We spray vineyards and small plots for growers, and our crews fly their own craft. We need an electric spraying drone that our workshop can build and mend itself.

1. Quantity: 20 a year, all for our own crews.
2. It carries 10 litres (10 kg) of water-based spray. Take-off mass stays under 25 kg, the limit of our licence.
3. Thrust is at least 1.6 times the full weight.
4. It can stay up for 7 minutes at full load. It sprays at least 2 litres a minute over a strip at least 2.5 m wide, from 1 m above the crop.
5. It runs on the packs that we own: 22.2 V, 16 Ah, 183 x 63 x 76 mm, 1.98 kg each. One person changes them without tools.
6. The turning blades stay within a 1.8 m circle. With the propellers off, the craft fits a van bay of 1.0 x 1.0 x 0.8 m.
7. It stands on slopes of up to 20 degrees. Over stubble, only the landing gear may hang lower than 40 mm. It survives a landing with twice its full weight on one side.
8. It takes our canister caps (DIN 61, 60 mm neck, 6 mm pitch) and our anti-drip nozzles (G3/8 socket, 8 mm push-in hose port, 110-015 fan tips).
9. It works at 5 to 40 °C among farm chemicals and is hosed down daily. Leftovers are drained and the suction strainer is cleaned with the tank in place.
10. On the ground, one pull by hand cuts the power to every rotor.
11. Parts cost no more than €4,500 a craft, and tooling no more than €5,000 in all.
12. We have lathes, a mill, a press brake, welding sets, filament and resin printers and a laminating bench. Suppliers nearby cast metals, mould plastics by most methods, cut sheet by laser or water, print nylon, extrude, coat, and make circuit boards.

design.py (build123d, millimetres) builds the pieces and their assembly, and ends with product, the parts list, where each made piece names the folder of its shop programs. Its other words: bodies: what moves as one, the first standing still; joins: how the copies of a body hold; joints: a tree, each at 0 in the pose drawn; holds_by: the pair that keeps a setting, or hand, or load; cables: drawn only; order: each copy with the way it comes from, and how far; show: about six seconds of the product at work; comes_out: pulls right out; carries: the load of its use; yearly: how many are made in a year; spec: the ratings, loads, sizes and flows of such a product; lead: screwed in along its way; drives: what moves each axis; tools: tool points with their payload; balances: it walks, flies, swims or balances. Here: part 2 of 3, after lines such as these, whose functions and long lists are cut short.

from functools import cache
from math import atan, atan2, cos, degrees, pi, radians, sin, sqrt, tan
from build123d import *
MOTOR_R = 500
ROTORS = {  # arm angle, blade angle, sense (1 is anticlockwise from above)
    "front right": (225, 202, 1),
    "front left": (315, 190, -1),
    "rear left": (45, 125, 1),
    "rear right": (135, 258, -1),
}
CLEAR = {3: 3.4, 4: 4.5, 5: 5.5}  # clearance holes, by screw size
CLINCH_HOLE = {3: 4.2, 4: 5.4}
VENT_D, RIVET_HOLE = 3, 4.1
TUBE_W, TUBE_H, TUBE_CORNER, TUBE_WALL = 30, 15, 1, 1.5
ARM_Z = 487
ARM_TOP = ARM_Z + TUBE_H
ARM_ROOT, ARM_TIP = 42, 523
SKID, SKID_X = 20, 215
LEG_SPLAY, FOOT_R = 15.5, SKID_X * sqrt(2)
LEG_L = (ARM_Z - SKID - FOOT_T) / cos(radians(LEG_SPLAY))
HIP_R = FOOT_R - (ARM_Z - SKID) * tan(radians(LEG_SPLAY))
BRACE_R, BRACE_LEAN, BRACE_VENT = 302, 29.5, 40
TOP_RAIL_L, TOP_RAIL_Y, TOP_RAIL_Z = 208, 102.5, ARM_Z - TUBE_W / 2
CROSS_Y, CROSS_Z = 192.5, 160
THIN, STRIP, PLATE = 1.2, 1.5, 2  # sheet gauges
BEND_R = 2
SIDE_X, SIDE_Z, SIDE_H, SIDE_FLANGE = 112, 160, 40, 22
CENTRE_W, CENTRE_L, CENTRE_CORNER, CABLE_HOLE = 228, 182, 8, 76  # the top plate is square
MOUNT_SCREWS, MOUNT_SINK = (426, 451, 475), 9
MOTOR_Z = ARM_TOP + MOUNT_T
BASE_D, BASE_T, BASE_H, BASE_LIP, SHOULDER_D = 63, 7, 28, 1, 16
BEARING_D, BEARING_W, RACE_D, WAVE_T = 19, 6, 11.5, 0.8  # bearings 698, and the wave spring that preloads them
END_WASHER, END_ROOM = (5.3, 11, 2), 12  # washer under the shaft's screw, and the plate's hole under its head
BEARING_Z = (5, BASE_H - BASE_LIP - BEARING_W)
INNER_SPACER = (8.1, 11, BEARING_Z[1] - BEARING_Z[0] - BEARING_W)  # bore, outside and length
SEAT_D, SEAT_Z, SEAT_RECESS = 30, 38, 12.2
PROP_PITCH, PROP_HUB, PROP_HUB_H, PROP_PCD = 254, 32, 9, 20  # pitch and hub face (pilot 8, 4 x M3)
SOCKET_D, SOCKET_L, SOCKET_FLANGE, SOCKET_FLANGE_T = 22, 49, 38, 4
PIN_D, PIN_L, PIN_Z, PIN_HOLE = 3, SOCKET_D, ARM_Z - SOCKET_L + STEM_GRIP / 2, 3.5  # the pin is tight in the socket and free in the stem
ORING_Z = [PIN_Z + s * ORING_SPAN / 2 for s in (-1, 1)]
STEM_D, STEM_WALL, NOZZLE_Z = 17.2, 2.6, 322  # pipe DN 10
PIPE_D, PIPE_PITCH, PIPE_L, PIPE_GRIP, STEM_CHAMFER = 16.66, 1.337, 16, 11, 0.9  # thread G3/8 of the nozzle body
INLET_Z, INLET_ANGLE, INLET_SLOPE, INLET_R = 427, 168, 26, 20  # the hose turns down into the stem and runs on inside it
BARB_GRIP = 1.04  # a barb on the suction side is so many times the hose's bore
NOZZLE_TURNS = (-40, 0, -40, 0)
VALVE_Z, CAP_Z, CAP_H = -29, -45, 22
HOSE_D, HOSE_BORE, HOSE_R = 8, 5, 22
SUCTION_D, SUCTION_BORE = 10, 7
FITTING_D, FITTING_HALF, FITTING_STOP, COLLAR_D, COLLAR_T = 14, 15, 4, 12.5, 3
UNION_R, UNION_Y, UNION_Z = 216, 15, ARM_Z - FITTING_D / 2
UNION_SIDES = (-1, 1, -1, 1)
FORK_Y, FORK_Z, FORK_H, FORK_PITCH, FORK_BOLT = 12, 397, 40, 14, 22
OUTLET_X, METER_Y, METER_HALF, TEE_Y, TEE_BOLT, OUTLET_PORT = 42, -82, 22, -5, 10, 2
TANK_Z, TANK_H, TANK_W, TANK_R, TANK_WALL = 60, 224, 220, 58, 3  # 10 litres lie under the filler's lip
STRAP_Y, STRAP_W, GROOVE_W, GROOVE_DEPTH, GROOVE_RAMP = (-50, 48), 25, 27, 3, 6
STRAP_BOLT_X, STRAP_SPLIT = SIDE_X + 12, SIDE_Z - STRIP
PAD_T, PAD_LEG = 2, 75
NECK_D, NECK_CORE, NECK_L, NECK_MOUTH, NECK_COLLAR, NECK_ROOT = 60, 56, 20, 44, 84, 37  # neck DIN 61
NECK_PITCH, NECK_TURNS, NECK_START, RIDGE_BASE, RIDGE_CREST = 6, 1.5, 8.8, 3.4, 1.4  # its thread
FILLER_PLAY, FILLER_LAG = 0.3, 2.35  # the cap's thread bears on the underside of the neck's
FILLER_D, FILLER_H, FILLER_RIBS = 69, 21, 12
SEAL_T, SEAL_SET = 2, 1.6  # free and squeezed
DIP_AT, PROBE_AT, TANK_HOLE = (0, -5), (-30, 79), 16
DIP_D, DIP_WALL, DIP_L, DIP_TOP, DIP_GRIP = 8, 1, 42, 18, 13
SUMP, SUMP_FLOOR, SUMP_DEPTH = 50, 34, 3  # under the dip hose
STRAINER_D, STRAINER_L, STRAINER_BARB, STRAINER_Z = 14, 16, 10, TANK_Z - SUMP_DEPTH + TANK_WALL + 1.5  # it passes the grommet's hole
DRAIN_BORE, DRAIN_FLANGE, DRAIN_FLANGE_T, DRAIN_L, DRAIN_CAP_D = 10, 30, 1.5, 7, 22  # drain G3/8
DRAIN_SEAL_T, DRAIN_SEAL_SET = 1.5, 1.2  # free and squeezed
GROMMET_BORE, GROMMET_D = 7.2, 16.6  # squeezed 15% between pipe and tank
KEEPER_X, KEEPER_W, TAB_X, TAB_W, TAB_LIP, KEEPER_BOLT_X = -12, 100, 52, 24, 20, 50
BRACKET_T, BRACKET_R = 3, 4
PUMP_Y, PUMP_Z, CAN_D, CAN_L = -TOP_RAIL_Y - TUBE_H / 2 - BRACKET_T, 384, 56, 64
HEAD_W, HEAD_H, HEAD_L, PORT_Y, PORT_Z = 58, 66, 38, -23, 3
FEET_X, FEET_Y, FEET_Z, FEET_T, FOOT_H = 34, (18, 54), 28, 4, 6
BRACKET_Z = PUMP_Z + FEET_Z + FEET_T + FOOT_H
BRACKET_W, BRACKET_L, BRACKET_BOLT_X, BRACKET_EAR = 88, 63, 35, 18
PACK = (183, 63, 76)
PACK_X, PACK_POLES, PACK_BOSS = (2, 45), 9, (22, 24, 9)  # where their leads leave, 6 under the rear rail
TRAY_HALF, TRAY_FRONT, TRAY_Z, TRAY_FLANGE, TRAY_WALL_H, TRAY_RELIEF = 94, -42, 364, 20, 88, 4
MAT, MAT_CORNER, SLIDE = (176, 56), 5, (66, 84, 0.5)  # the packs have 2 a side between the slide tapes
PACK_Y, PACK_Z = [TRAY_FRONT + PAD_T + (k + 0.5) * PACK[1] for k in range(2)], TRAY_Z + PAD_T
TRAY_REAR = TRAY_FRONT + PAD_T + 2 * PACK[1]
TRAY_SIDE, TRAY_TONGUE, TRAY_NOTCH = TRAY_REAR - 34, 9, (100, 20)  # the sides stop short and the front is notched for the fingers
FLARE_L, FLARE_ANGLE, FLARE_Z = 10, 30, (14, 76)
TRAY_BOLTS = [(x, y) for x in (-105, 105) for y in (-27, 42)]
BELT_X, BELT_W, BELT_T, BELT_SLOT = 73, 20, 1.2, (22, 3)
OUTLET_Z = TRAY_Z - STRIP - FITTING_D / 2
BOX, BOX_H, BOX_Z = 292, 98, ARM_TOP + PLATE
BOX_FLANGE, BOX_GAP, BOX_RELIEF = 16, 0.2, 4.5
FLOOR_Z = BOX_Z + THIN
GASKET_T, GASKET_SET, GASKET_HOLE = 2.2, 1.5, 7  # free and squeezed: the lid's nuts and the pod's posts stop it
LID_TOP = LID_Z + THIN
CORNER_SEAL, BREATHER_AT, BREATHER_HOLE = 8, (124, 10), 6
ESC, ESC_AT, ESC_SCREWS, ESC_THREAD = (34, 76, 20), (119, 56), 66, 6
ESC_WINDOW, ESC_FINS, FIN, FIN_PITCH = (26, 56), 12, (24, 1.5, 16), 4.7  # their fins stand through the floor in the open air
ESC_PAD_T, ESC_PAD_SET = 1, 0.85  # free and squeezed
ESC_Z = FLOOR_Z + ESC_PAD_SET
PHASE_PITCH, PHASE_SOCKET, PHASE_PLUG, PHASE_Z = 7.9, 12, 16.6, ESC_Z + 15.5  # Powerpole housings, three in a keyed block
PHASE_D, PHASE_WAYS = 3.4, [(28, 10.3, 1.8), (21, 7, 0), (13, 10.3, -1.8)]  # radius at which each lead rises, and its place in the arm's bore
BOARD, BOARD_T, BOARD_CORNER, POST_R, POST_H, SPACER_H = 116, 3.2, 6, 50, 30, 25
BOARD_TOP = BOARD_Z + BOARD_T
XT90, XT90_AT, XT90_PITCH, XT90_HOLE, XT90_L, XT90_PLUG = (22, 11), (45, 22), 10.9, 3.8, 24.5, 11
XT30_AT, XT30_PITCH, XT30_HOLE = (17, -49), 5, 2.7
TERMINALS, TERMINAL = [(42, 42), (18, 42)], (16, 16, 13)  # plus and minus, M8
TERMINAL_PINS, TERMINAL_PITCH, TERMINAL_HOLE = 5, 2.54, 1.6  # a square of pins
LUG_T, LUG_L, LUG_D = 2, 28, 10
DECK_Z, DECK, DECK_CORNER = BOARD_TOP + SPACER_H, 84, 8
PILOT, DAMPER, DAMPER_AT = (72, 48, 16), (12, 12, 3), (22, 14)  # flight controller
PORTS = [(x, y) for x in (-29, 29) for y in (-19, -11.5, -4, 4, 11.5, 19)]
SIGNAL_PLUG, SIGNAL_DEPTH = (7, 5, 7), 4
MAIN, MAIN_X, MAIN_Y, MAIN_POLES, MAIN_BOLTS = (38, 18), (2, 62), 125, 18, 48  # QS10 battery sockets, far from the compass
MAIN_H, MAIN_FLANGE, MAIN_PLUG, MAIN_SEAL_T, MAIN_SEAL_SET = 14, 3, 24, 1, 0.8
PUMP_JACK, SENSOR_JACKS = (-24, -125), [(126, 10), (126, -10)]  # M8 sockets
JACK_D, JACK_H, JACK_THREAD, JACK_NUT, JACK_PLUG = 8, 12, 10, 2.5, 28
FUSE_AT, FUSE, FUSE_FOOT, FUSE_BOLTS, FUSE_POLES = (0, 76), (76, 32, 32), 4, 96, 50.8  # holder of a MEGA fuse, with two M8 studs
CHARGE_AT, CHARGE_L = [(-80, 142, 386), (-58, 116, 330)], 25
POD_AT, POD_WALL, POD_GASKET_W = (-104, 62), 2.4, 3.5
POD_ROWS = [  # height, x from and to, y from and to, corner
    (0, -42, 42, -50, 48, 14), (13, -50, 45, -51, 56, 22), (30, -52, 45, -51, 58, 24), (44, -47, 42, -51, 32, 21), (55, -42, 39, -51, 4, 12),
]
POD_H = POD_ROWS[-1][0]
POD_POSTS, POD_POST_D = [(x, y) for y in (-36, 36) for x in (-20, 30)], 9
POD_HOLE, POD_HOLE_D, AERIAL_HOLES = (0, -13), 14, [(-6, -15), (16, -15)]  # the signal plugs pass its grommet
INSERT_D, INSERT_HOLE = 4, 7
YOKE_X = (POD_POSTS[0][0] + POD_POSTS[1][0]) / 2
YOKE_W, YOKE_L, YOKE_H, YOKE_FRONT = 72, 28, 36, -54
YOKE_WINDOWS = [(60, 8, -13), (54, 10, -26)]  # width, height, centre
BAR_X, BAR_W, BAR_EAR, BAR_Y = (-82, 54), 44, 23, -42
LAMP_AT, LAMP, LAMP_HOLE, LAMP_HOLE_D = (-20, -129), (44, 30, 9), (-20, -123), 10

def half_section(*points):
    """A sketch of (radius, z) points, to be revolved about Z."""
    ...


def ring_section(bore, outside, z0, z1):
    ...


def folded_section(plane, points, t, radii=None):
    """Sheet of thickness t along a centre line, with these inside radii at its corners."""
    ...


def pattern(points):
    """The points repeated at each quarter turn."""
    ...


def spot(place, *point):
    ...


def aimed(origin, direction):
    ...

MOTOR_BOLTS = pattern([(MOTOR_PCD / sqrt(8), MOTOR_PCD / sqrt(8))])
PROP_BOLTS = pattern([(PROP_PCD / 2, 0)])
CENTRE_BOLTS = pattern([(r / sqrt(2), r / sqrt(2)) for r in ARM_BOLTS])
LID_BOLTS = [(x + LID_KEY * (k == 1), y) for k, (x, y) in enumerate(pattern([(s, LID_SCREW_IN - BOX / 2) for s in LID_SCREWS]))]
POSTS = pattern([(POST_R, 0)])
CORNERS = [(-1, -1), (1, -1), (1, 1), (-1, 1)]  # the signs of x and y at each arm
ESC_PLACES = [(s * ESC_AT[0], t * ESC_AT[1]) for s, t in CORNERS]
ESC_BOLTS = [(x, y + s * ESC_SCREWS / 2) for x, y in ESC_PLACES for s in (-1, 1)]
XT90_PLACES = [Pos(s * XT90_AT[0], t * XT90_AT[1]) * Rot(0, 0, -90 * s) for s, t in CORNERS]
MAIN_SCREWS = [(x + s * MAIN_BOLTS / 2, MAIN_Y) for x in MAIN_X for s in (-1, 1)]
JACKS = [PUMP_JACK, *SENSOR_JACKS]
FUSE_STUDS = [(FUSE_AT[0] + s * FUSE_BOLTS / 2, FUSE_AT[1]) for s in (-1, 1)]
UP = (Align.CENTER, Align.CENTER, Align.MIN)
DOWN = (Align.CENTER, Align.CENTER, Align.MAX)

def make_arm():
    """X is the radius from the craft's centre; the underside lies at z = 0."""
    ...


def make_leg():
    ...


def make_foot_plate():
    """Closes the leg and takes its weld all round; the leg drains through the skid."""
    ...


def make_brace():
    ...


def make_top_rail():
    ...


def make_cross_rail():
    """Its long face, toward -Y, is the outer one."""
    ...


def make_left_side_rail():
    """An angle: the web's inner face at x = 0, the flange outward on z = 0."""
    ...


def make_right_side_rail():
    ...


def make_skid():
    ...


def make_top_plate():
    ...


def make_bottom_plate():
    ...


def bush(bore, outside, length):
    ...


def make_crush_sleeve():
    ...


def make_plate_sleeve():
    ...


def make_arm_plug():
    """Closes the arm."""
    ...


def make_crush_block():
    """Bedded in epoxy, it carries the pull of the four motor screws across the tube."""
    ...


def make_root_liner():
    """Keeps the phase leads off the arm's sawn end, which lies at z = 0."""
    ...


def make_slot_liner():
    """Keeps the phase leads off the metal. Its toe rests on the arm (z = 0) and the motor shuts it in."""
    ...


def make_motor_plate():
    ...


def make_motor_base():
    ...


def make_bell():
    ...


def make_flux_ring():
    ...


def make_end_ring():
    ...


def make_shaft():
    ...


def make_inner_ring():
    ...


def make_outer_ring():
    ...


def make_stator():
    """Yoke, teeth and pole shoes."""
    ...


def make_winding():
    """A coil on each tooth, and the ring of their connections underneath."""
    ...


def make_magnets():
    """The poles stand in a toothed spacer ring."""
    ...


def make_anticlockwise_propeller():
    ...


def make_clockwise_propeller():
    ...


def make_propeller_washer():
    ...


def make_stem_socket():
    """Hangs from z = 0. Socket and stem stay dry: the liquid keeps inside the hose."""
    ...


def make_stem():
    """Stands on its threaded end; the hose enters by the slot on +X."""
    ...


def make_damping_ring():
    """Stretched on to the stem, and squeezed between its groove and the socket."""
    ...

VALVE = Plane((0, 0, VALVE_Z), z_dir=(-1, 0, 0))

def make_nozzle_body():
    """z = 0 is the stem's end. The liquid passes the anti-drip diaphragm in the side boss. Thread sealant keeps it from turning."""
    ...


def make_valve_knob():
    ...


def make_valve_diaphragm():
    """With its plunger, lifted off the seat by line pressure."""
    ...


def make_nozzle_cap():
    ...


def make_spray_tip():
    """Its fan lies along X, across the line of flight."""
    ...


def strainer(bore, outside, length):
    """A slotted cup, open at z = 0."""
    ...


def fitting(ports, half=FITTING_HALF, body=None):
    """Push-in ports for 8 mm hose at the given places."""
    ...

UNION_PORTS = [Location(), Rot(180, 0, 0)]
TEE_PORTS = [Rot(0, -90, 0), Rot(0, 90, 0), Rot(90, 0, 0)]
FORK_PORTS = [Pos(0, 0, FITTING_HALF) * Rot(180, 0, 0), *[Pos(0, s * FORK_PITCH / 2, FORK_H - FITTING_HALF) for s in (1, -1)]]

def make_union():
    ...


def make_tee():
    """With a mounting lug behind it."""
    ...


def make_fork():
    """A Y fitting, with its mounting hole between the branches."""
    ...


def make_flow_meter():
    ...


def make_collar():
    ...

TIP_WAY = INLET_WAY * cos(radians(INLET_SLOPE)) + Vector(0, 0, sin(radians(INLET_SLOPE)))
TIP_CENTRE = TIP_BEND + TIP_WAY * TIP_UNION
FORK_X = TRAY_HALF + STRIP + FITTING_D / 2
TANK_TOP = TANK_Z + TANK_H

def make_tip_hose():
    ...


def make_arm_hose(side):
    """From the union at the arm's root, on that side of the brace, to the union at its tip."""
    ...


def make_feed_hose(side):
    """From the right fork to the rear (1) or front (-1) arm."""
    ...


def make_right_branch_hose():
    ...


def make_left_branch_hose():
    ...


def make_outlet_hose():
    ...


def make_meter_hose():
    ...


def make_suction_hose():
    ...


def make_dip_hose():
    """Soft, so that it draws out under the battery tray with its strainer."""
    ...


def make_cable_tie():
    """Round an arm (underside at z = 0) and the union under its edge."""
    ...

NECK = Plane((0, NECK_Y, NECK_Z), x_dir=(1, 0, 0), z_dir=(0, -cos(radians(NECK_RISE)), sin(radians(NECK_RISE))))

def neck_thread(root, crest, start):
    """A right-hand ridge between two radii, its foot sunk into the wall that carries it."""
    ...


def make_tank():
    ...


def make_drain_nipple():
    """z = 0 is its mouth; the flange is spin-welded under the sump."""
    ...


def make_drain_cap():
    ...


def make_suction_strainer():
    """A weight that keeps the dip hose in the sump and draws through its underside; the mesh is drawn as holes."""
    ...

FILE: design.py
def make_filler_cap():
    """z = 0 is the neck's mouth."""
    low, top, bore = SEAL_SET + 4 - FILLER_H, SEAL_SET + 4, NECK_D / 2 + FILLER_PLAY
    with BuildPart() as cap:
        revolve(half_section((bore, low), (FILLER_D / 2 + 3, low), (FILLER_D / 2 + 3, low + 3), (FILLER_D / 2, low + 4), (FILLER_D / 2 - 0.5, top - 1), (FILLER_D / 2 - 1.5, top), (NECK_D / 2, top), (NECK_D / 2 - 1, top - 1.5),
                             (7, top - 1.5), (6, top + 1), (1, top + 1), (1, SEAL_SET), (bore, SEAL_SET)), Axis.Z)
        add(neck_thread(bore, NECK_CORE / 2 + FILLER_PLAY, NECK_START - NECK_L - FILLER_LAG))
        with Locations((0, 0, low + 3)), PolarLocations(FILLER_D / 2 - 0.5, FILLER_RIBS):
            Cylinder(1.8, FILLER_H - 5, align=UP)
    return cap.part


def hoop(depth):
    """Half a band round the tank, lying on z = 0, with its two flanges at this height."""
    x, reach = TANK_W / 2 - STRIP / 2, SIDE_X + SIDE_FLANGE
    points = [(-reach, depth - STRIP / 2), (-x, depth - STRIP / 2), (-x, STRIP / 2), (x, STRIP / 2), (x, depth - STRIP / 2), (reach, depth - STRIP / 2)]
    with BuildPart() as band:
        extrude(folded_section(Plane.XZ, points, STRIP, [BEND_R, TANK_R - STRIP, TANK_R - STRIP, BEND_R]), STRAP_W / 2, both=True)
        with GridLocations(2 * STRAP_BOLT_X, 0, 2, 1):
            Hole(CLEAR[5] / 2)
    return band.part


def make_tank_sling():
    return hoop(STRAP_SPLIT - TANK_Z)


def make_tank_strap():
    return hoop(TANK_TOP - STRAP_SPLIT)


def make_tank_pad():
    x, z = TANK_W / 2 - STRIP - PAD_T / 2, STRIP + PAD_T / 2
    with BuildPart() as pad:
        extrude(folded_section(Plane.XZ, [(-x, PAD_LEG), (-x, z), (x, z), (x, PAD_LEG)], PAD_T, [TANK_R - STRIP - PAD_T] * 2), STRAP_W / 2, both=True)
    return pad.part


def rail_clip(width, hole_x, lip=0):
    """Lies on the cross rail's outer face (y = 0) and reaches over its top; z = 0 is the rail's middle."""
    top = TUBE_W / 2 + BEND_R / 2 + PLATE / 2
    points = [(-PLATE / 2, -TUBE_W / 2), (-PLATE / 2, top), (TUBE_H - PLATE / 2, top)] + [(TUBE_H - PLATE / 2, top + lip)] * bool(lip)
    with BuildPart() as clip:
        extrude(folded_section(Plane.YZ, points, PLATE), width / 2, both=True)
        fillet(clip.edges().filter_by(Axis.Y).group_by(Axis.Z)[0], 5)
        with Locations(Plane.XZ), Locations((hole_x, 0)):
            Hole(RIVET_HOLE / 2)
    return clip.part


def make_keeper():
    return rail_clip(KEEPER_W, -KEEPER_BOLT_X - KEEPER_X)


def make_tab():
    return rail_clip(TAB_W, KEEPER_BOLT_X - TAB_X, TAB_LIP)


def make_dip_pipe():
    return bush(DIP_D - 2 * DIP_WALL, DIP_D, DIP_L)


def grommet(bore, hole, wall, lip=2, lip_t=1.5, bead=0.6):
    """Grips a wall that lies under z = 0, between its lip and a bead with a lead-in."""
    r = hole / 2
    with BuildPart() as part:
        revolve(half_section((bore / 2, lip_t), (r + lip, lip_t), (r + lip, 0), (r, 0), (r, -wall), (r + bead, -wall), (r - bead, -wall - lip_t), (bore / 2, -wall - lip_t)), Axis.Z)
    return part.part


def make_level_probe():
    with BuildPart() as probe:
        revolve(half_section((0, 15), (2.5, 15), (4, 8), (7, 7), (7, 1.5), (DIP_D / 2, 1.5), (DIP_D / 2, 20 - TANK_H), (0, 20 - TANK_H)), Axis.Z)
    return probe.part


# ================================================================ pump: the shaft lies along Y, the head toward -Y
PUMP_OUTLET = aimed((OUTLET_X, PORT_Y + OUTLET_PORT, OUTLET_Z - PUMP_Z), (0, 1, 0))


def make_pump_motor():
    with BuildPart() as motor:
        with BuildSketch(Plane.XZ):
            Circle(CAN_D / 2)
        extrude(amount=-CAN_L)
        fillet(motor.edges().sort_by(Axis.Y)[-1], 4)
        with Locations(*[(0, y, FEET_Z) for y in FEET_Y]):
            with Locations((0, 0, FEET_T)):
                Box(30, 8, 12, align=DOWN)
        with BuildSketch(Plane.XY.offset(FEET_Z)), Locations(*[(0, y) for y in FEET_Y]):
            SlotCenterToCenter(2 * FEET_X, 14)
            with GridLocations(2 * FEET_X, 0, 2, 1):
                Circle(CLEAR[4] / 2, mode=Mode.SUBTRACT)
        extrude(amount=FEET_T)
        with Locations(Plane.XZ.offset(-CAN_L / 2 + 2)):
            Cylinder(CAN_D / 2 - 2, CAN_L - 20, mode=Mode.SUBTRACT)
        with Locations(Plane.XZ):
            Cylinder(6.1 / 2, 2 * CAN_L - 6, mode=Mode.SUBTRACT)
    return motor.part


def make_pump_stator():
    with BuildPart() as stator, Locations(Plane.XZ.offset(-CAN_L / 2 + 2)):
        Cylinder(CAN_D / 2 - 2, 30)
        Cylinder(14, 30, mode=Mode.SUBTRACT)
    return stator.part


def make_pump_rotor():
    """Shaft, magnet and eccentric."""
    with BuildPart() as rotor:
        with Locations(Plane.XZ.offset(-CAN_L + 3.1)):
            Cylinder(3, CAN_L, align=UP)
        with Locations(Plane.XZ.offset(-CAN_L / 2 + 2)):
            Cylinder(13.5, 43.8)
        with Locations(Plane.XZ.offset(7)), Locations((0, 1.5)):
            Cylinder(11, 9.6)
    return rotor.part


def make_pump_head():
    """With valve cover, pressure switch, inlet barb on the right and push-in outlet elbow on the left."""
    drop = OUTLET_Z - PUMP_Z
    with BuildPart() as head:
        with BuildSketch(Plane.XZ):
            RectangleRounded(HEAD_W, HEAD_H, 12)
        extrude(amount=HEAD_L)
        with BuildSketch(Plane.XY.offset(HEAD_H / 2 - 6)), Locations((0, PORT_Y)):
            RectangleRounded(36, 28, 6)
        extrude(amount=13)
        with BuildSketch(Plane.XZ.offset(HEAD_L)), Locations((0, -8)):
            RectangleRounded(28, 34, 4)
        extrude(amount=22)
        with Locations(Plane.XZ.offset(HEAD_L)), GridLocations(HEAD_W - 15, HEAD_H - 15, 2, 2):
            Cylinder(3.5, 2.5, align=UP)
        with Locations(Plane.XZ.offset(HEAD_L + 22)), Locations((0, -8)), GridLocations(0, 10, 1, 3):
            Cylinder(3, 2, align=UP)
        with Locations((0, PORT_Y, HEAD_H / 2 + 7)), GridLocations(26, 18, 2, 2):
            Cylinder(2.5, 1.5, align=UP)
        with Locations(aimed((0, PORT_Y, PORT_Z), (-1, 0, 0))):
            Cylinder(SUCTION_BORE * BARB_GRIP / 2, HEAD_W / 2 + 13, align=UP)
            Cylinder(2.5, HEAD_W, align=UP, mode=Mode.SUBTRACT)
        with Locations(aimed((0, PORT_Y, drop), (1, 0, 0))):
            Cylinder(6, OUTLET_X + 6, align=UP)
        with Locations(PUMP_OUTLET):
            add(fitting([Location()]))
            add(make_collar())
            Cylinder(HOSE_BORE / 2 - 1, 3 * OUTLET_PORT, mode=Mode.SUBTRACT)
        with Locations((0, PORT_Y, drop)):
            Cylinder(2.5, -drop, align=UP, mode=Mode.SUBTRACT)
        with Locations(aimed((0, PORT_Y, drop), (1, 0, 0))):
            Cylinder(2.5, OUTLET_X + 2, align=UP, mode=Mode.SUBTRACT)
        with Locations(Plane.XZ):
            Cylinder(24, 28, align=UP, mode=Mode.SUBTRACT)
        add(make_pump_diaphragm(), mode=Mode.SUBTRACT)
    return head.part


def make_pump_diaphragm():
    with BuildPart() as diaphragm, Locations(Plane.XZ.offset(12)):
        Cylinder(26.5, 3, align=UP)
    return diaphragm.part


def make_pump_bracket():
    """z = 0 is the flange's underside, y = 0 the face that lies on the rail."""
    bolt_z = TOP_RAIL_Z - BRACKET_Z
    with BuildPart() as bracket:
        extrude(folded_section(Plane.YZ, [(-BRACKET_T / 2, bolt_z + BRACKET_EAR / 2), (-BRACKET_T / 2, BRACKET_T / 2), (BRACKET_L - BRACKET_T, BRACKET_T / 2)], BRACKET_T, [BRACKET_R]), BRACKET_W / 2, both=True)
        with BuildSketch(Plane.XZ), Locations((0, bolt_z)):
            RectangleRounded(BRACKET_W - 2 * BRACKET_EAR, TUBE_W + 2, 5)
            with GridLocations(2 * BRACKET_BOLT_X, 0, 2, 1):
                Circle(CLEAR[5] / 2)
        extrude(amount=BRACKET_T, mode=Mode.SUBTRACT)
        fillet(bracket.edges().filter_by(Axis.Y).group_by(Axis.Z)[-1], 6)
        with Locations(*[(s * FEET_X, y - BRACKET_T) for s in (-1, 1) for y in FEET_Y]):
            Hole(CLEAR[4] / 2)
    return bracket.part


# ================================================================ batteries: packs, mats, straps and sockets
def make_battery_tray():
    """z = 0 is the top of its floor; it is open to the rear. Slots in floor and front wall keep the straps in place."""
    x, top, front = TRAY_HALF + STRIP / 2, ARM_Z - PLATE - TRAY_Z - STRIP / 2, TRAY_FRONT - STRIP / 2
    points = [(-TRAY_HALF - TRAY_FLANGE, top), (-x, top), (-x, -STRIP / 2), (x, -STRIP / 2), (x, top), (TRAY_HALF + TRAY_FLANGE, top)]
    way, knee = Vector(0, 1).rotate(Axis.Z, -FLARE_ANGLE), Vector(TRAY_HALF, TRAY_SIDE + TRAY_RELIEF)
    tip, crook = knee + way * FLARE_L, knee + Vector(STRIP, -STRIP * tan(radians(FLARE_ANGLE / 2)))
    with BuildPart() as tray:
        extrude(folded_section(Plane.XZ.offset(-TRAY_SIDE), points, STRIP), TRAY_SIDE - TRAY_FRONT - TRAY_RELIEF, dir=(0, -1, 0))
        extrude(folded_section(Plane.YZ, [(TRAY_REAR + TRAY_TONGUE, -STRIP / 2), (front, -STRIP / 2), (front, TRAY_WALL_H)], STRIP), TRAY_HALF - TRAY_RELIEF, both=True)
        fillet(tray.edges().filter_by(Axis.Z).group_by(Axis.Y)[-1], MAT_CORNER)
        with BuildSketch(Plane.XY.offset(FLARE_Z[0])) as flare:
            Polygon((TRAY_HALF + STRIP, TRAY_SIDE), crook, tip + way.rotate(Axis.Z, -90) * STRIP, tip, knee, (TRAY_HALF, TRAY_SIDE), align=None)
            for corner, radius in ((knee, BEND_R + STRIP), (crook, BEND_R)):
                fillet(flare.vertices().sort_by_distance(corner)[0], radius)
            mirror(about=Plane.YZ)
        extrude(amount=FLARE_Z[1] - FLARE_Z[0], dir=(0, 0, 1))
        with BuildSketch(Plane.XZ.offset(-TRAY_FRONT)):
            with Locations((0, TRAY_WALL_H)):
                RectangleRounded(TRAY_NOTCH[0], 2 * TRAY_NOTCH[1], MAT_CORNER)
            with Locations((0, PAD_T + PACK[2] + BELT_SLOT[1] / 2)), GridLocations(2 * BELT_X, 0, 2, 1):
                RectangleRounded(*BELT_SLOT, 1)
        extrude(amount=STRIP, mode=Mode.SUBTRACT)
        with BuildSketch():
            with Locations((0, TRAY_REAR + BELT_SLOT[1] / 2)), GridLocations(2 * BELT_X, 0, 2, 1):
                RectangleRounded(*BELT_SLOT, 1)
            with Locations((OUTLET_X, TEE_Y + TEE_BOLT)):
                Circle(3 / 2)  # clinch stud
        extrude(amount=-STRIP, mode=Mode.SUBTRACT)
        with Locations(*TRAY_BOLTS):
            Hole(CLEAR[4] / 2)
        with Locations(Plane.YZ), Locations((FORK_Y, FORK_Z + FORK_BOLT - TRAY_Z, -x), (-FORK_Y, FORK_Z + FORK_BOLT - TRAY_Z, x)):
            Cylinder(3 / 2, 2 * STRIP, mode=Mode.SUBTRACT)  # clinch studs
    return tray.part


def make_battery_mat():
    return module(*MAT, PAD_T, MAT_CORNER)


def make_battery(lead_x):
    with BuildPart() as pack:
        Box(*PACK, align=UP)
        fillet(pack.edges(), 4)
        with Locations((lead_x, 0, PACK[2])):
            Box(*PACK_BOSS, align=UP)
    return pack.part


def make_battery_strap():
    length, height = TRAY_REAR - TRAY_FRONT + STRIP, PACK[2] + PAD_T + STRIP
    with BuildPart() as strap:
        with BuildSketch(Plane.YZ), Locations((TRAY_REAR - length / 2, height / 2 - STRIP)):
            RectangleRounded(length + 2 * BELT_T, height + 2 * BELT_T, BELT_T + 0.1)
            Rectangle(length, height, mode=Mode.SUBTRACT)
        extrude(amount=BELT_W / 2, both=True)
    return strap.part


def keyed_plug(w, t, h):
    """An XT plug's body: one end is bevelled so that it mates one way only."""
    with BuildPart() as plug:
        Box(w, t, h, align=UP)
        chamfer(plug.edges().filter_by(Axis.Z).group_by(Axis.X)[0], t / 4)
    return plug.part


def board_socket(w, t, h, pitch, pin):
    with BuildPart() as socket:
        add(keyed_plug(w, t, h))
        with GridLocations(pitch, 0, 2, 1):
            Cylinder(pin / 2, BOARD_T + 1.5, align=DOWN)
    return socket.part


def main_flange():
    with BuildSketch() as sketch:
        RectangleRounded(MAIN_BOLTS + 10, MAIN[1] + 6, 4)
        with GridLocations(MAIN_BOLTS, 0, 2, 1):
            Circle(CLEAR[3] / 2, mode=Mode.SUBTRACT)
    return sketch.sketch


def make_battery_socket():
    """The flange lies under z = 0."""
    with BuildPart() as socket:
        add(keyed_plug(*MAIN, MAIN_H))
        extrude(main_flange(), -MAIN_FLANGE)
    return socket.part


def make_socket_seal():
    with BuildPart() as seal:
        extrude(main_flange(), MAIN_SEAL_T)
        add(keyed_plug(*MAIN, MAIN_H), mode=Mode.SUBTRACT)
    return seal.part


def make_controller_socket():
    """XT90PW: it lies on the board, its pins on the X axis, and opens toward +Y."""
    with BuildPart() as socket:
        with Locations(Plane.XZ.offset(-XT90_L)), Locations((0, XT90[1] / 2)):
            add(keyed_plug(*XT90, XT90_L + 3))
        with GridLocations(XT90_PITCH, 0, 2, 1):
            Cylinder(XT90_HOLE / 2 - 0.1, BOARD_T + 1.5, align=DOWN)
    return socket.part


def terminal_pins():
    return GridLocations(TERMINAL_PITCH, TERMINAL_PITCH, TERMINAL_PINS, TERMINAL_PINS)


def make_terminal():
    with BuildPart() as terminal:
        Box(*TERMINAL, align=UP)
        with terminal_pins():
            Box(1, 1, BOARD_T + 1, align=DOWN)
        with Locations((0, 0, TERMINAL[2])):
            Cylinder(8 / 2, TERMINAL[2] - 2, align=DOWN, mode=Mode.SUBTRACT)  # M8
    return terminal.part


def make_lug():
    """Its barrel points along +X."""
    with BuildPart() as lug:
        with BuildSketch():
            Circle(TERMINAL[0] / 2)
            Rectangle(LUG_L / 2, LUG_D, align=(Align.MIN, Align.CENTER))
            Circle(8.4 / 2, mode=Mode.SUBTRACT)
        extrude(amount=LUG_T)
        with Locations(aimed((LUG_L, 0, LUG_D / 2), (-1, 0, 0))):
            Cylinder(LUG_D / 2 - 0.1, LUG_L - 12, align=UP)
    return lug.part


def make_jack():
    """An M8 panel socket with a captive seal; its thread hangs under z = 0."""
    with BuildPart() as jack:
        with BuildSketch():
            RegularPolygon(11 / 2, 6, major_radius=False)
        extrude(amount=JACK_H)
        Cylinder(JACK_D / 2, JACK_THREAD, align=DOWN)
    return jack.part


def make_jack_plug():
    """z = 0 is the end of its socket's thread."""
    with BuildPart() as plug:
        revolve(half_section((0, 0), (JACK_D / 2, 0), (JACK_D / 2, 5), (5, 5), (5, -5), (4.5, -6), (4.5, 8 - JACK_PLUG), (3, -JACK_PLUG), (0, -JACK_PLUG)), Axis.Z)
    return plug.part


# ================================================================ box: rim, gasket, controllers, board and receivers
def make_box():
    half, mid, inner = BOX / 2, BOX / 2 - THIN / 2, BOX / 2 - BOX_RELIEF
    with BuildPart() as wall:
        extrude(folded_section(Plane.YZ, [(inner - 1, THIN / 2), (mid, THIN / 2), (mid, BOX_H)], THIN), half - THIN - BOX_GAP, both=True)
        with Locations(*[(s * half, half) for s in (-1, 1)]):
            Box(2 * BOX_RELIEF, 4 * BOX_RELIEF, 2 * BOX_RELIEF, mode=Mode.SUBTRACT)
    with BuildPart() as box:
        Box(2 * inner, 2 * inner, THIN, align=UP)
        with PolarLocations(0, 4):
            add(wall.part)
        with BuildSketch():
            for places, d in (([(0, 0)], CABLE_HOLE), (CENTRE_BOLTS, CLEAR[5]), (POSTS, CLINCH_HOLE[3]), (FUSE_STUDS, 3), (MAIN_SCREWS + ESC_BOLTS, CLEAR[3]), (JACKS, JACK_D + 0.2)):
                with Locations(*places):
                    Circle(d / 2)
            with Locations(*[(x, MAIN_Y) for x in MAIN_X]):
                RectangleRounded(MAIN[0] + 0.6, MAIN[1] + 0.6, 0.6)
            with Locations(*ESC_PLACES):
                RectangleRounded(*ESC_WINDOW, 1)
        extrude(amount=THIN, mode=Mode.SUBTRACT)
        with Locations(Plane.YZ.offset(-mid)), Locations(BREATHER_AT):
            Cylinder(BREATHER_HOLE / 2, 2 * THIN, mode=Mode.SUBTRACT)
    return box.part


def make_corner_seal():
    """A dab of sealant over the bend relief, in the corner at the origin."""
    with BuildPart() as seal:
        Box(CORNER_SEAL, CORNER_SEAL, CORNER_SEAL, align=(Align.MAX, Align.MAX, Align.MIN))
        floor = seal.edges().group_by(Axis.Z)[0]
        fillet([floor.sort_by(Axis.X)[-1], floor.sort_by(Axis.Y)[-1]], BEND_R)
    return seal.part


def make_centre_grommet():
    """A closed membrane."""
    with BuildPart() as plate:
        add(grommet(CABLE_HOLE - 5, CABLE_HOLE, THIN + PLATE))
        Cylinder(CABLE_HOLE / 2, 1.5, align=UP)
        with Locations(*pattern([tuple(Vector(r, y).rotate(Axis.Z, 45))[:2] for r, y, _ in PHASE_WAYS])):
            Hole(PHASE_D / 2)
    return plate.part


def make_breather():
    """Its membrane lets the barometer feel the air outside and keeps the spray out."""
    with BuildPart() as vent:
        add(grommet(3, BREATHER_HOLE, THIN, 1))
        with Locations((0, 0, 1)):
            Cylinder(BREATHER_HOLE / 2, 1, align=UP)
    return vent.part


def make_status_lamp():
    """A spigot guards its lead in the lid's hole."""
    with BuildPart() as lamp:
        add(module(*LAMP, 4))
        with Locations(Vector(LAMP_HOLE) - Vector(LAMP_AT)):
            Cylinder(LAMP_HOLE_D / 2 - 0.2, THIN + 1, align=DOWN)
            Cylinder(1.5, THIN + 1, align=DOWN, mode=Mode.SUBTRACT)
    return lamp.part


def make_rim():
    """Welded into the mouth of the box; it carries the lid's nuts and gasket."""
    with BuildPart() as rim:
        with BuildSketch():
            Rectangle(BOX - 2 * (THIN + BOX_GAP), BOX - 2 * (THIN + BOX_GAP))
            RectangleRounded(BOX - 2 * BOX_FLANGE, BOX - 2 * BOX_FLANGE, 2, mode=Mode.SUBTRACT)
        extrude(amount=STRIP)
        with Locations(*LID_BOLTS):
            Hole(CLINCH_HOLE[3] / 2)
    return rim.part


def make_lid():
    with BuildPart() as lid:
        with BuildSketch():
            RectangleRounded(BOX, BOX, 2)
        extrude(amount=THIN)
        with Locations(*LID_BOLTS):
            Hole(CLEAR[3] / 2)
        with Locations(LAMP_HOLE):
            Hole(LAMP_HOLE_D / 2)
        with Locations(POD_AT):
            with Locations(*POD_POSTS):
                Hole(CLEAR[3] / 2)
            with Locations(POD_HOLE):
                Hole(POD_HOLE_D / 2)
    return lid.part


def make_lid_gasket():
    with BuildPart() as gasket:
        with BuildSketch():
            RectangleRounded(BOX - 4, BOX - 4, 2)
            RectangleRounded(BOX - 2 * BOX_FLANGE, BOX - 2 * BOX_FLANGE, 2, mode=Mode.SUBTRACT)
        extrude(amount=GASKET_T)
        with Locations(*LID_BOLTS):
            Hole(GASKET_HOLE / 2)
    return gasket.part


PHASE_FACE = Location(Plane((-ESC[0] / 2, 0, PHASE_Z - ESC_Z), x_dir=(0, 1, 0), z_dir=(-1, 0, 0)))


def make_speed_controller():
    """Fins downward; the motor's socket is potted into its side toward -X."""
    with BuildPart() as esc:
        Box(*ESC, align=UP)
        fillet(esc.edges().filter_by(Axis.Z), 3)
        with GridLocations(0, FIN_PITCH, 1, ESC_FINS):
            Box(*FIN, align=DOWN)
        with Locations(PHASE_FACE):
            add(keyed_plug(3 * PHASE_PITCH, PHASE_PITCH, PHASE_SOCKET))
        with GridLocations(0, ESC_SCREWS, 1, 2):
            Cylinder(3 / 2, ESC_THREAD + 1, align=UP, mode=Mode.SUBTRACT)  # M3
    return esc.part


def make_controller_pad():
    """Seals the window round the fins, and passes heat on to the floor."""
    with BuildPart() as pad:
        with BuildSketch():
            RectangleRounded(*ESC[:2], 3)
            RectangleRounded(*ESC_WINDOW, 1, mode=Mode.SUBTRACT)
        extrude(amount=ESC_PAD_T)
        with GridLocations(0, ESC_SCREWS, 1, 2):
            Hole(CLEAR[3] / 2)
    return pad.part


def make_main_fuse():
    """In its holder, under a clip-on cover; the leads leave at the top."""
    with BuildPart() as fuse:
        Box(*FUSE, align=UP)
        fillet(fuse.edges().filter_by(Axis.Z), 3)
        with BuildSketch():
            SlotCenterToCenter(FUSE_BOLTS, 10)
            with GridLocations(FUSE_BOLTS, 0, 2, 1):
                Circle(CLEAR[3] / 2, mode=Mode.SUBTRACT)
        extrude(amount=FUSE_FOOT)
    return fuse.part


def make_distribution_board():
    with BuildPart() as board:
        with BuildSketch():
            RectangleRounded(BOARD, BOARD, BOARD_CORNER)
        extrude(amount=BOARD_T)
        for places, d in (
            (POSTS, 3.2),
            ([spot(place, s * XT90_PITCH / 2, 0, 0) for place in XT90_PLACES for s in (-1, 1)], XT90_HOLE),
            ([(XT30_AT[0] + s * XT30_PITCH / 2, XT30_AT[1]) for s in (-1, 1)], XT30_HOLE),
        ):
            with Locations(*places):
                Hole(d / 2)
        with Locations(*TERMINALS), terminal_pins():
            Hole(TERMINAL_HOLE / 2)
    return board.part

def make_deck():
    with BuildPart() as deck:
        with BuildSketch():
            RectangleRounded(DECK, DECK, DECK_CORNER, rotation=45)
        extrude(amount=PLATE)
        with Locations(*POSTS):
            Hole(CLEAR[3] / 2)
    return deck.part


def make_flight_controller():
    with BuildPart() as pilot:
        Box(*PILOT, align=UP)
        fillet(pilot.edges().filter_by(Axis.Z), 3)
        with Locations(*[(x, y, PILOT[2]) for x, y in PORTS]):
            Box(*SIGNAL_PLUG[:2], SIGNAL_DEPTH, align=DOWN, mode=Mode.SUBTRACT)
    return pilot.part


def module(length, width, height, corner=1):
    with BuildPart() as part:
        with BuildSketch():
            RectangleRounded(length, width, corner)
        extrude(amount=height)
    return part.part


def make_gnss():
    with BuildPart() as puck:
        Cylinder(22, 14, align=UP)
        fillet(puck.edges().sort_by(Axis.Z)[-1], 4)
    return puck.part


def pod_section(z, x0, x1, y0, y1, corner, inset):
    with BuildSketch(Plane.XY.offset(z)) as sketch, Locations(((x0 + x1) / 2, (y0 + y1) / 2)):
        RectangleRounded(x1 - x0 - 2 * inset, y1 - y0 - 2 * inset, corner - inset)
    return sketch.sketch


def make_pod():
    """Open underneath; four posts take threaded inserts."""
    with BuildPart() as skin:
        loft([pod_section(*row, 0) for row in POD_ROWS])
    with BuildPart() as room:
        loft([pod_section(z - POD_WALL * z / POD_H, *row, POD_WALL) for z, *row in POD_ROWS])
        with Locations(*POD_POSTS):
            Cylinder(POD_POST_D / 2, POD_H, align=UP, mode=Mode.SUBTRACT)
    with BuildPart() as pod:
        add(skin.part)
        add(room.part, mode=Mode.SUBTRACT)
        split(bisect_by=Plane.XY.offset(GASKET_SET))
        with Locations(*POD_POSTS):
            Cylinder(POD_POST_D / 2, GASKET_SET, align=UP)
            Cylinder(INSERT_D / 2, INSERT_HOLE, align=UP, mode=Mode.SUBTRACT)
        with Locations(*[(x, y, POD_H) for x, y in POD_POSTS[:2]]):
            Cylinder(INSERT_D / 2, INSERT_HOLE, align=DOWN, mode=Mode.SUBTRACT)
        with Locations(*[(x, y, POD_H) for x, y in AERIAL_HOLES]):
            Cylinder(1, 3 * POD_WALL, mode=Mode.SUBTRACT)  # shut with silicone round the aerials
    return pod.part


def make_pod_gasket():
    with BuildPart() as gasket:
        extrude(pod_section(*POD_ROWS[0], -1), GASKET_T)
        extrude(pod_section(*POD_ROWS[0], POD_GASKET_W), GASKET_T, mode=Mode.SUBTRACT)
    return gasket.part


def make_yoke():
    """z = 0 is the pod's top."""
    with BuildPart() as yoke:
        extrude(folded_section(Plane.YZ, [(YOKE_FRONT + YOKE_L, PLATE / 2), (YOKE_FRONT, PLATE / 2), (YOKE_FRONT, -YOKE_H)], PLATE), YOKE_W / 2, both=True)
        fillet(yoke.edges().filter_by(Axis.Y).group_by(Axis.Z)[0], 6)
        with BuildSketch(Plane.XZ.offset(-YOKE_FRONT)):
            for w, h, z in YOKE_WINDOWS:
                with Locations((0, z)):
                    RectangleRounded(w, h, 2)
        extrude(amount=PLATE, both=True, mode=Mode.SUBTRACT)
        with Locations(*[(x - YOKE_X, y) for x, y in POD_POSTS[:2]]):
            Hole(CLEAR[3] / 2)
    return yoke.part


def make_aerial_bracket():
    """A bar whose slotted ears hold the receiver's two aerials apart."""
    x0, x1 = BAR_X
    with BuildPart() as bar:
        extrude(folded_section(Plane.XZ, [(x0, BAR_EAR), (x0, PLATE / 2), (x1, PLATE / 2), (x1, BAR_EAR)], PLATE), BAR_W / 2, both=True)
        fillet(bar.edges().filter_by(Axis.X).group_by(Axis.Z)[-1], 4)
        with BuildSketch(Plane.YZ), Locations((0, BAR_EAR - 8)), GridLocations(BAR_W / 2 - 2, 0, 2, 1):
            SlotOverall(14, 8)
        extrude(amount=BOX, both=True, mode=Mode.SUBTRACT)
        with Locations(*[(x, y - BAR_Y) for x, y in POD_POSTS[:2]]):
            Hole(CLEAR[3] / 2)
    return bar.part


# ================================================================ standard parts
def screw(d, length, head, socket):
    """head: (radius, z) points from the bearing face to the top."""
    top = head[-1][1]
    with BuildPart() as part:
        revolve(half_section((0, -length), (0.38 * d, -length), (d / 2, 0.12 * d - length), *head, (0, top)), Axis.Z)
        with BuildSketch(Plane.XY.offset(top)):
            RegularPolygon(socket / 2, 6, major_radius=False)
        extrude(amount=-0.35 * d, mode=Mode.SUBTRACT)
    return part.part


def cap_screw(d, length):
    r = {3: 5.5, 4: 7, 5: 8.5}[d] / 2
    return screw(d, length, [(d / 2, 0), (r, 0), (r, 0.9 * d), (0.9 * r, d)], {3: 2.5, 4: 3, 5: 4}[d])


def button_screw(d, length):
    r, h = min(0.95 * d, 7), 0.55 * d
    return screw(d, length, [(d / 2, 0), (r, 0), (r, 0.15 * h), (0.9 * r, 0.4 * h), (0.7 * r, 0.75 * h), (0.4 * r, h)], {3: 2, 4: 2.5, 5: 3, 8: 5}[d])


def countersunk_screw(d, length):
    return screw(d, length, [(d / 2, -0.62 * d), (1.12 * d, 0)], 2.5)


def nut(d, flats, height, collar=0):
    with BuildPart() as part:
        with BuildSketch():
            RegularPolygon(flats / 2, 6, major_radius=False)
        extrude(amount=height)
        if collar:
            with Locations((0, 0, height)):
                Cone(0.47 * flats, 0.4 * flats, collar, align=UP)
        Hole(d / 2)
    return part.part


def lock_nut(d):
    return nut(d, *{3: (5.5, 2.4, 1.6), 4: (7, 3.2, 1.8), 5: (8, 4.7, 1.5)}[d])


def clinch_nut(d):
    outside, height = {3: (6.3, 1.5), 4: (7.9, 2)}[d]
    with BuildPart() as part:
        revolve(ring_section(d, outside, 0, height), Axis.Z)
        revolve(ring_section(d, CLINCH_HOLE[d], -0.9, 0), Axis.Z)
    return part.part


def stud(length):
    with BuildPart() as part:
        Cylinder(3 / 2, length, align=UP)
        chamfer(part.edges().sort_by(Axis.Z)[-1], 0.36)
    return part.part


def make_insert():
    with BuildPart() as insert:
        revolve(ring_section(3, INSERT_D, -4, 0), Axis.Z)
    return insert.part


def make_rivet():
    """A blind rivet, as set."""
    grip = PLATE + TUBE_WALL
    with BuildPart() as rivet:
        revolve(half_section((1.1, 1.3), (2.5, 1.1), (4, 0.3), (4, 0), (2, 0), (2, -grip), (2.8, -grip), (2.8, -grip - 1.5), (1.8, -grip - 3.5), (0, -grip - 3.5), (0, 0), (1.1, 0)), Axis.Z)
    return rivet.part


def make_hex_spacer():
    with BuildPart() as spacer:
        with BuildSketch():
            RegularPolygon(5.5 / 2, 6, major_radius=False)
        extrude(amount=SPACER_H)
        Cylinder(3 / 2, 7, align=DOWN)
        with Locations((0, 0, SPACER_H)):
            Cylinder(3 / 2, 8, align=DOWN, mode=Mode.SUBTRACT)
    return spacer.part


# ================================================================ places
ARMS = [Rot(0, 0, angle) for angle, _, _ in ROTORS.values()]
MOTORS = [arm * Pos(MOTOR_R, 0, MOTOR_Z) for arm in ARMS]
BELLS = [motor * Rot(0, 0, blade - angle) for motor, (angle, blade, _) in zip(MOTORS, ROTORS.values())]
NOZZLES = [arm * Pos(MOTOR_R, 0, NOZZLE_Z) * Rot(0, 0, turn) for arm, turn in zip(ARMS, NOZZLE_TURNS)]
STEMS = [arm * Pos(MOTOR_R, 0, 0) * Rot(0, 0, INLET_ANGLE) for arm in ARMS]
CONTROLLERS = [Pos(x, y, ESC_Z) * Rot(0, 0, 180 * (x < 0)) for x, y in ESC_PLACES]
POLES_X = [(MAIN_X[0] - MAIN_POLES / 2, MAIN_X[0] + MAIN_POLES / 2), (MAIN_X[1] + MAIN_POLES / 2, MAIN_X[1] - MAIN_POLES / 2)]  # plus and minus: the sockets face each other
LUGS = [Pos(x, y, BOARD_TOP + TERMINAL[2]) * Rot(0, 0, degrees(atan2(MAIN_Y - y, pole - x))) for (x, y), pole in zip(TERMINALS, (POLES_X[1][0], POLES_X[0][1]))]
MAIN_SOCKETS = [Pos(x, MAIN_Y, BOX_Z - MAIN_SEAL_SET) * Rot(0, 0, turn) for x, turn in zip(MAIN_X, (180, 0))]
JACK_Z = FLOOR_Z - JACK_THREAD
DRAIN = Pos(*DIP_AT, TANK_Z - SUMP_DEPTH - DRAIN_FLANGE_T - DRAIN_L)
UNIONS = [arm * aimed((UNION_R, side * UNION_Y, UNION_Z), (1, 0, 0)) for arm, side in zip(ARMS, UNION_SIDES)] + [arm * aimed(TIP_CENTRE, TIP_WAY) for arm in ARMS]
HALVES = [Location(), Rot(0, 0, 180)]
FORKS = [half * Pos(-FORK_X, FORK_Y, FORK_Z) for half in HALVES]
TEE = Pos(OUTLET_X, TEE_Y, OUTLET_Z)
PUMP = Pos(0, PUMP_Y, PUMP_Z)
PUMP_FEET = [(s * FEET_X, PUMP_Y + y) for s in (-1, 1) for y in FEET_Y]
BRACKET_BOLTS = [(s * BRACKET_BOLT_X, -TOP_RAIL_Y - TUBE_H / 2) for s in (-1, 1)]
STRAP_BOLTS = [(s * STRAP_BOLT_X, y) for y in STRAP_Y for s in (-1, 1)]
MOUTH = Pos(0, 0, TANK_Z) * Location(NECK.offset(NECK_L))
POD = Pos(*POD_AT, LID_TOP)
RAIL_FACE = -CROSS_Y - TUBE_H / 2
FLIP, FORWARD, BACKWARD = Rot(180, 0, 0), Rot(90, 0, 0), Rot(-90, 0, 0)


def each(places, piece):
    return [place * piece for place in places]


def at(points, z, turn=Location()):
    return [Pos(x, y, z) * turn for x, y in points]


def on(outer, *inner):
    return [a * b for a in outer for b in inner]


if __name__ == "__main__":
    washer = bush(5.3, 10, 1)
    collar = make_collar()
    assembly = Compound(children=[
        *each(on(ARMS, Pos(0, 0, ARM_Z)), make_arm()),  # Arm
        *each(on(ARMS, Pos(HIP_R, 0, ARM_Z) * Rot(0, -LEG_SPLAY, 0) * Pos(0, 0, -LEG_L)), make_leg()),  # Leg
        *each([Pos(s * SKID_X, t * SKID_X, SKID) for s, t in CORNERS], make_foot_plate()),  # Foot plate
        *each(on(ARMS, Pos(BRACE_R, 0, ARM_Z) * Rot(0, BRACE_LEAN, 0)), make_brace()),  # Brace
        *each(on(HALVES, Pos(0, -TOP_RAIL_Y, TOP_RAIL_Z)), make_top_rail()),  # Top rail
        *each(on(HALVES, Pos(0, -CROSS_Y, CROSS_Z)), make_cross_rail()),  # Cross rail
        Pos(SIDE_X, 0, SIDE_Z) * make_left_side_rail(),  # Left side rail-1
        Pos(-SIDE_X, 0, SIDE_Z) * make_right_side_rail(),  # Right side rail-1
        *each(on(HALVES, Pos(-SKID_X, 0, SKID / 2)), make_skid()),  # Skid
        Pos(0, 0, ARM_TOP) * make_top_plate(),  # Top plate-1
        Pos(0, 0, ARM_Z - PLATE) * make_bottom_plate(),  # Bottom plate-1
        *each(at(CENTRE_BOLTS, ARM_Z + TUBE_WALL) + at(BRACKET_BOLTS, TOP_RAIL_Z, BACKWARD), make_crush_sleeve()),  # Crush sleeve
        *each(on(ARMS, *[Pos(r, 0, ARM_Z + TUBE_WALL) for r in MOUNT_SCREWS]), make_plate_sleeve()),  # Plate sleeve
        *each(at(CENTRE_BOLTS, FLOOR_Z), washer),  # Arm washer
        *each(at(CENTRE_BOLTS, FLOOR_Z + 1), cap_screw(5, 30)),  # Arm bolt
        *each(at(CENTRE_BOLTS, ARM_Z - PLATE, FLIP), lock_nut(5)),  # Arm nut
        *each(on(ARMS, Pos(MOTOR_R, 0, ARM_Z + TUBE_WALL)), make_crush_block()),  # Crush block
        *each(on(ARMS, Pos(0, 0, ARM_Z)), make_arm_plug()),  # Arm plug
        *each(on(ARMS, Location(Plane.YZ.offset(ARM_ROOT)) * Pos(0, ARM_Z + TUBE_H / 2)), make_root_liner()),  # Root liner
        *each(on(ARMS, Pos(0, 0, ARM_TOP)), make_motor_plate()),  # Motor plate
        *each(on(ARMS, Pos(0, 0, ARM_TOP)), make_slot_liner()),  # Slot liner
        *each(on(ARMS, *[Pos(r, 0, MOTOR_Z) for r in MOUNT_SCREWS]), countersunk_screw(4, 25)),  # Plate screw
        *each(on(ARMS, *[Pos(r, 0, ARM_Z) * FLIP for r in MOUNT_SCREWS]), lock_nut(4)),  # Plate nut

        *each(MOTORS, make_motor_base()),  # Motor base
        *each(MOTORS, make_stator()),  # Stator
        *each(MOTORS, make_winding()),  # Winding
        *each(on(MOTORS, *[Pos(0, 0, z) for z in BEARING_Z]), make_outer_ring()),  # Outer ring
        *each(on(BELLS, *[Pos(0, 0, z) for z in BEARING_Z]), make_inner_ring()),  # Inner ring
        *each(on(MOTORS, Pos(0, 0, BEARING_Z[1] - WAVE_T)), bush(SHOULDER_D, BEARING_D - 0.2, WAVE_T)),  # Wave spring
        *each(on(BELLS, Pos(0, 0, BEARING_Z[0] + BEARING_W)), bush(*INNER_SPACER)),  # Inner spacer
        *each(BELLS, make_bell()),  # Bell
        *each(BELLS, make_flux_ring()),  # Flux ring
        *each(BELLS, make_magnets()),  # Magnets
        *each(BELLS, make_end_ring()),  # End ring
        *each(BELLS, make_shaft()),  # Shaft
        *each(on(BELLS, Pos(0, 0, BEARING_Z[0] - END_WASHER[2])), bush(*END_WASHER)),  # Shaft washer
        *each(on(BELLS, Pos(0, 0, BEARING_Z[0] - END_WASHER[2]) * FLIP), button_screw(5, 10)),  # Shaft screw
        *each(on(MOTORS, *at(MOTOR_BOLTS, ARM_Z - SOCKET_FLANGE_T - MOTOR_Z, FLIP)), cap_screw(4, 30)),  # Motor screw
        *each(on(BELLS[0::2], Pos(0, 0, SEAT_Z)), make_anticlockwise_propeller()),  # Anticlockwise propeller
        *each(on(BELLS[1::2], Pos(0, 0, SEAT_Z)), make_clockwise_propeller()),  # Clockwise propeller
        *each(on(BELLS, Pos(0, 0, SEAT_Z + PROP_HUB_H)), make_propeller_washer()),  # Propeller washer
        *each(on(BELLS, *at(PROP_BOLTS, SEAT_Z + PROP_HUB_H + PLATE)), cap_screw(3, 16)),  # Propeller screw

        *each(on(STEMS, Pos(0, 0, ARM_Z)), make_stem_socket()),  # Stem socket
        *each(on(STEMS, Pos(0, 0, NOZZLE_Z)), make_stem()),  # Stem
        *each(on(STEMS, *[Pos(0, 0, z) for z in ORING_Z]), make_damping_ring()),  # Damping ring
        *each(on(STEMS, Pos(0, PIN_L / 2, PIN_Z) * FORWARD), bush(PIN_D - 1.2, PIN_D, PIN_L)),  # Stem pin
        *each(NOZZLES, make_nozzle_body()),  # Nozzle body
        *each(on(NOZZLES, Pos(0, 0, -1.5)), bush(10, 16.4, 1.8)),  # Stem seal
        *each(on(NOZZLES, Location(VALVE)), make_valve_knob()),  # Valve knob
        *each(on(NOZZLES, Location(VALVE)), make_valve_diaphragm()),  # Valve diaphragm
        *each(on(NOZZLES, Location(VALVE.offset(24))), bush(6, 8, 13)),  # Valve spring
        *each(on(NOZZLES, Pos(0, 0, CAP_Z - 13)), strainer(6, 8, 16)),  # Tip strainer
        *each(on(NOZZLES, Pos(0, 0, CAP_Z - 16)), bush(6, 18, 3.4)),  # Tip seal
        *each([Pos(spot(nozzle, 0, 0, CAP_Z - 18)) for nozzle in NOZZLES], make_spray_tip()),  # Spray tip
        *each(on(NOZZLES, Pos(0, 0, CAP_Z)), make_nozzle_cap()),  # Nozzle cap

        *each(UNIONS, make_union()),  # Union
        *each(on(UNIONS, *UNION_PORTS), collar),  # Union collar
        *each(FORKS, make_fork()),  # Fork
        *each(on(FORKS, *FORK_PORTS), collar),  # Fork collar
        *each(on(FORKS, Pos(FITTING_D / 2 + STRIP, 0, FORK_BOLT) * Rot(0, -90, 0)), stud(20)),  # Fork stud
        *each(on(FORKS, Pos(-FITTING_D / 2, 0, FORK_BOLT) * Rot(0, -90, 0)), lock_nut(3)),  # Fork nut
        TEE * make_tee(),  # Tee-1
        *each(on([TEE], *TEE_PORTS), collar),  # Tee collar
        TEE * Pos(0, TEE_BOLT, FITTING_D / 2 + STRIP) * FLIP * stud(20),  # Tee stud-1
        TEE * Pos(0, TEE_BOLT, -FITTING_D / 2) * FLIP * lock_nut(3),  # Tee nut-1
        Pos(OUTLET_X, METER_Y, OUTLET_Z) * FORWARD * make_flow_meter(),  # Flow meter-1
        *each(ARMS, make_tip_hose()),  # Tip hose
        *each(ARMS[0::2], make_arm_hose(-1)),  # Crossing hose
        *each(ARMS[1::2], make_arm_hose(1)),  # Arm hose
        *each(HALVES, make_feed_hose(-1)),  # Long feed hose
        *each(HALVES[::-1], make_feed_hose(1)),  # Short feed hose
        Pos() * make_right_branch_hose(),  # Right branch hose-1
        Pos() * make_left_branch_hose(),  # Left branch hose-1
        Pos() * make_meter_hose(),  # Meter hose-1
        Pos() * make_outlet_hose(),  # Outlet hose-1
        Pos() * make_suction_hose(),  # Suction hose-1
        *each([arm * Pos(UNION_R, 0, ARM_Z) * Rot(0, 0, 90 - 90 * side) for arm, side in zip(ARMS, UNION_SIDES)], make_cable_tie()),  # Cable tie

        Pos(0, 0, TANK_Z) * make_tank(),  # Tank-1
        MOUTH * make_filler_cap(),  # Filler cap-1
        MOUTH * Pos(0, 0, SEAL_SET - SEAL_T) * bush(NECK_MOUTH, NECK_D, SEAL_T),  # Cap seal-1
        *each([Pos(0, y, TANK_Z) for y in STRAP_Y], make_tank_sling()),  # Tank sling
        *each([Pos(0, y, TANK_TOP) * FLIP for y in STRAP_Y], make_tank_strap()),  # Tank strap
        *each([Pos(0, y, TANK_Z) for y in STRAP_Y] + [Pos(0, y, TANK_TOP) * FLIP for y in STRAP_Y], make_tank_pad()),  # Tank pad
        *each(at(STRAP_BOLTS, SIDE_Z + PLATE), button_screw(5, 16)),  # Strap bolt
        *each(at(STRAP_BOLTS, SIDE_Z - 2 * STRIP, FLIP), washer),  # Strap washer
        *each(at(STRAP_BOLTS, SIDE_Z - 2 * STRIP - 1, FLIP), lock_nut(5)),  # Strap nut
        Pos(KEEPER_X, RAIL_FACE, CROSS_Z) * make_keeper(),  # Keeper-1
        Pos(TAB_X, RAIL_FACE, CROSS_Z) * make_tab(),  # Tab-1
        *each([Pos(s * KEEPER_BOLT_X, RAIL_FACE - PLATE, CROSS_Z) * FORWARD for s in (-1, 1)], make_rivet()),  # Rivet
        *each(at([DIP_AT, PROBE_AT], TANK_TOP), grommet(GROMMET_BORE, GROMMET_D, TANK_WALL)),  # Tank grommet
        Pos(*DIP_AT, TANK_TOP + DIP_TOP - DIP_L) * make_dip_pipe(),  # Dip pipe-1
        Pos() * make_dip_hose(),  # Dip hose-1
        Pos(*DIP_AT, STRAINER_Z) * make_suction_strainer(),  # Suction strainer-1
        DRAIN * make_drain_nipple(),  # Drain nipple-1
        DRAIN * make_drain_cap(),  # Drain cap-1
        DRAIN * Pos(0, 0, -DRAIN_SEAL_SET) * bush(DRAIN_BORE, PIPE_D - 0.6, DRAIN_SEAL_T),  # Drain seal-1
        Pos(*PROBE_AT, TANK_TOP) * make_level_probe(),  # Level probe-1

        PUMP * make_pump_motor(),  # Pump motor-1
        PUMP * make_pump_stator(),  # Pump stator-1
        PUMP * make_pump_rotor(),  # Pump rotor-1
        PUMP * make_pump_head(),  # Pump head-1
        PUMP * make_pump_diaphragm(),  # Pump diaphragm-1
        Pos(0, PUMP_Y + BRACKET_T, BRACKET_Z) * make_pump_bracket(),  # Pump bracket-1
        *each(at(PUMP_FEET, BRACKET_Z - FOOT_H), bush(4.2, 12, FOOT_H)),  # Pump foot
        *each(at(PUMP_FEET, PUMP_Z + FEET_Z, FLIP), cap_screw(4, 20)),  # Pump screw
        *each(at(PUMP_FEET, BRACKET_Z + BRACKET_T), lock_nut(4)),  # Pump nut
        *each([Pos(s * BRACKET_BOLT_X, PUMP_Y, TOP_RAIL_Z) * FORWARD for s in (-1, 1)], button_screw(5, 25)),  # Bracket bolt
        *each([Pos(s * BRACKET_BOLT_X, TUBE_H / 2 - TOP_RAIL_Y, TOP_RAIL_Z) * BACKWARD for s in (-1, 1)], lock_nut(5)),  # Bracket nut

        Pos(0, 0, TRAY_Z) * make_battery_tray(),  # Battery tray-1
        *each(at(TRAY_BOLTS, ARM_Z), clinch_nut(4)),  # Tray nut
        *each(at(TRAY_BOLTS, ARM_Z - PLATE - STRIP, FLIP), button_screw(4, 8)),  # Tray screw
        *each([Pos(0, y, TRAY_Z) for y in PACK_Y] + [Pos(0, TRAY_FRONT, TRAY_Z + PACK[2] / 2) * BACKWARD], make_battery_mat()),  # Battery mat
        *each([Pos(s * TRAY_HALF, (TRAY_FRONT + TRAY_RELIEF + TRAY_SIDE) / 2, PACK_Z + PACK[2] / 2) * Rot(0, -90 * s, 0) for s in (-1, 1)], module(*SLIDE, MAT_CORNER)),  # Slide tape
        Pos(0, PACK_Y[0], PACK_Z) * make_battery(PACK_X[0]),  # Front battery-1
        Pos(0, PACK_Y[1], PACK_Z) * make_battery(PACK_X[1]),  # Rear battery-1
        *each([Pos(s * BELT_X, 0, TRAY_Z) for s in (-1, 1)], make_battery_strap()),  # Battery strap
        *each([Pos(s * BELT_X, TOP_RAIL_Y, ARM_Z - TUBE_W) * FLIP for s in (-1, 1)], module(BELT_W, TUBE_H - 3, STRIP)),  # Strap patch
        *each(MAIN_SOCKETS, make_battery_socket()),  # Battery socket
        *each(MAIN_SOCKETS, make_socket_seal()),  # Socket seal
        *each(on(MAIN_SOCKETS, Pos(0, 0, -MAIN_FLANGE) * FLIP), keyed_plug(*MAIN, MAIN_PLUG)),  # Battery plug
        *each(at(MAIN_SCREWS, BOX_Z - MAIN_SEAL_SET - MAIN_FLANGE, FLIP), button_screw(3, 10)),  # Socket screw
        *each(at(MAIN_SCREWS, FLOOR_Z), lock_nut(3)),  # Socket nut
        *each([Pos(*CHARGE_AT[0]) * FORWARD * Rot(0, 0, 90), Pos(*CHARGE_AT[1]) * FLIP * Rot(0, 0, -45)], keyed_plug(*XT90, CHARGE_L)),  # Charging plug

        Pos(0, 0, BOX_Z) * make_box(),  # Box-1
        *each([Rot(0, 0, 90 * k) * Pos(BOX / 2 - THIN, BOX / 2 - THIN, FLOOR_Z) for k in range(4)], make_corner_seal()),  # Corner seal
        aimed((-BOX / 2, BREATHER_AT[0], BOX_Z + BREATHER_AT[1]), (-1, 0, 0)) * make_breather(),  # Breather-1
        Pos(0, 0, FLOOR_Z) * make_centre_grommet(),  # Centre grommet-1
        Pos(*PUMP_JACK, FLOOR_Z) * make_jack(),  # Pump jack-1
        *each(at(SENSOR_JACKS, FLOOR_Z), make_jack()),  # Sensor jack
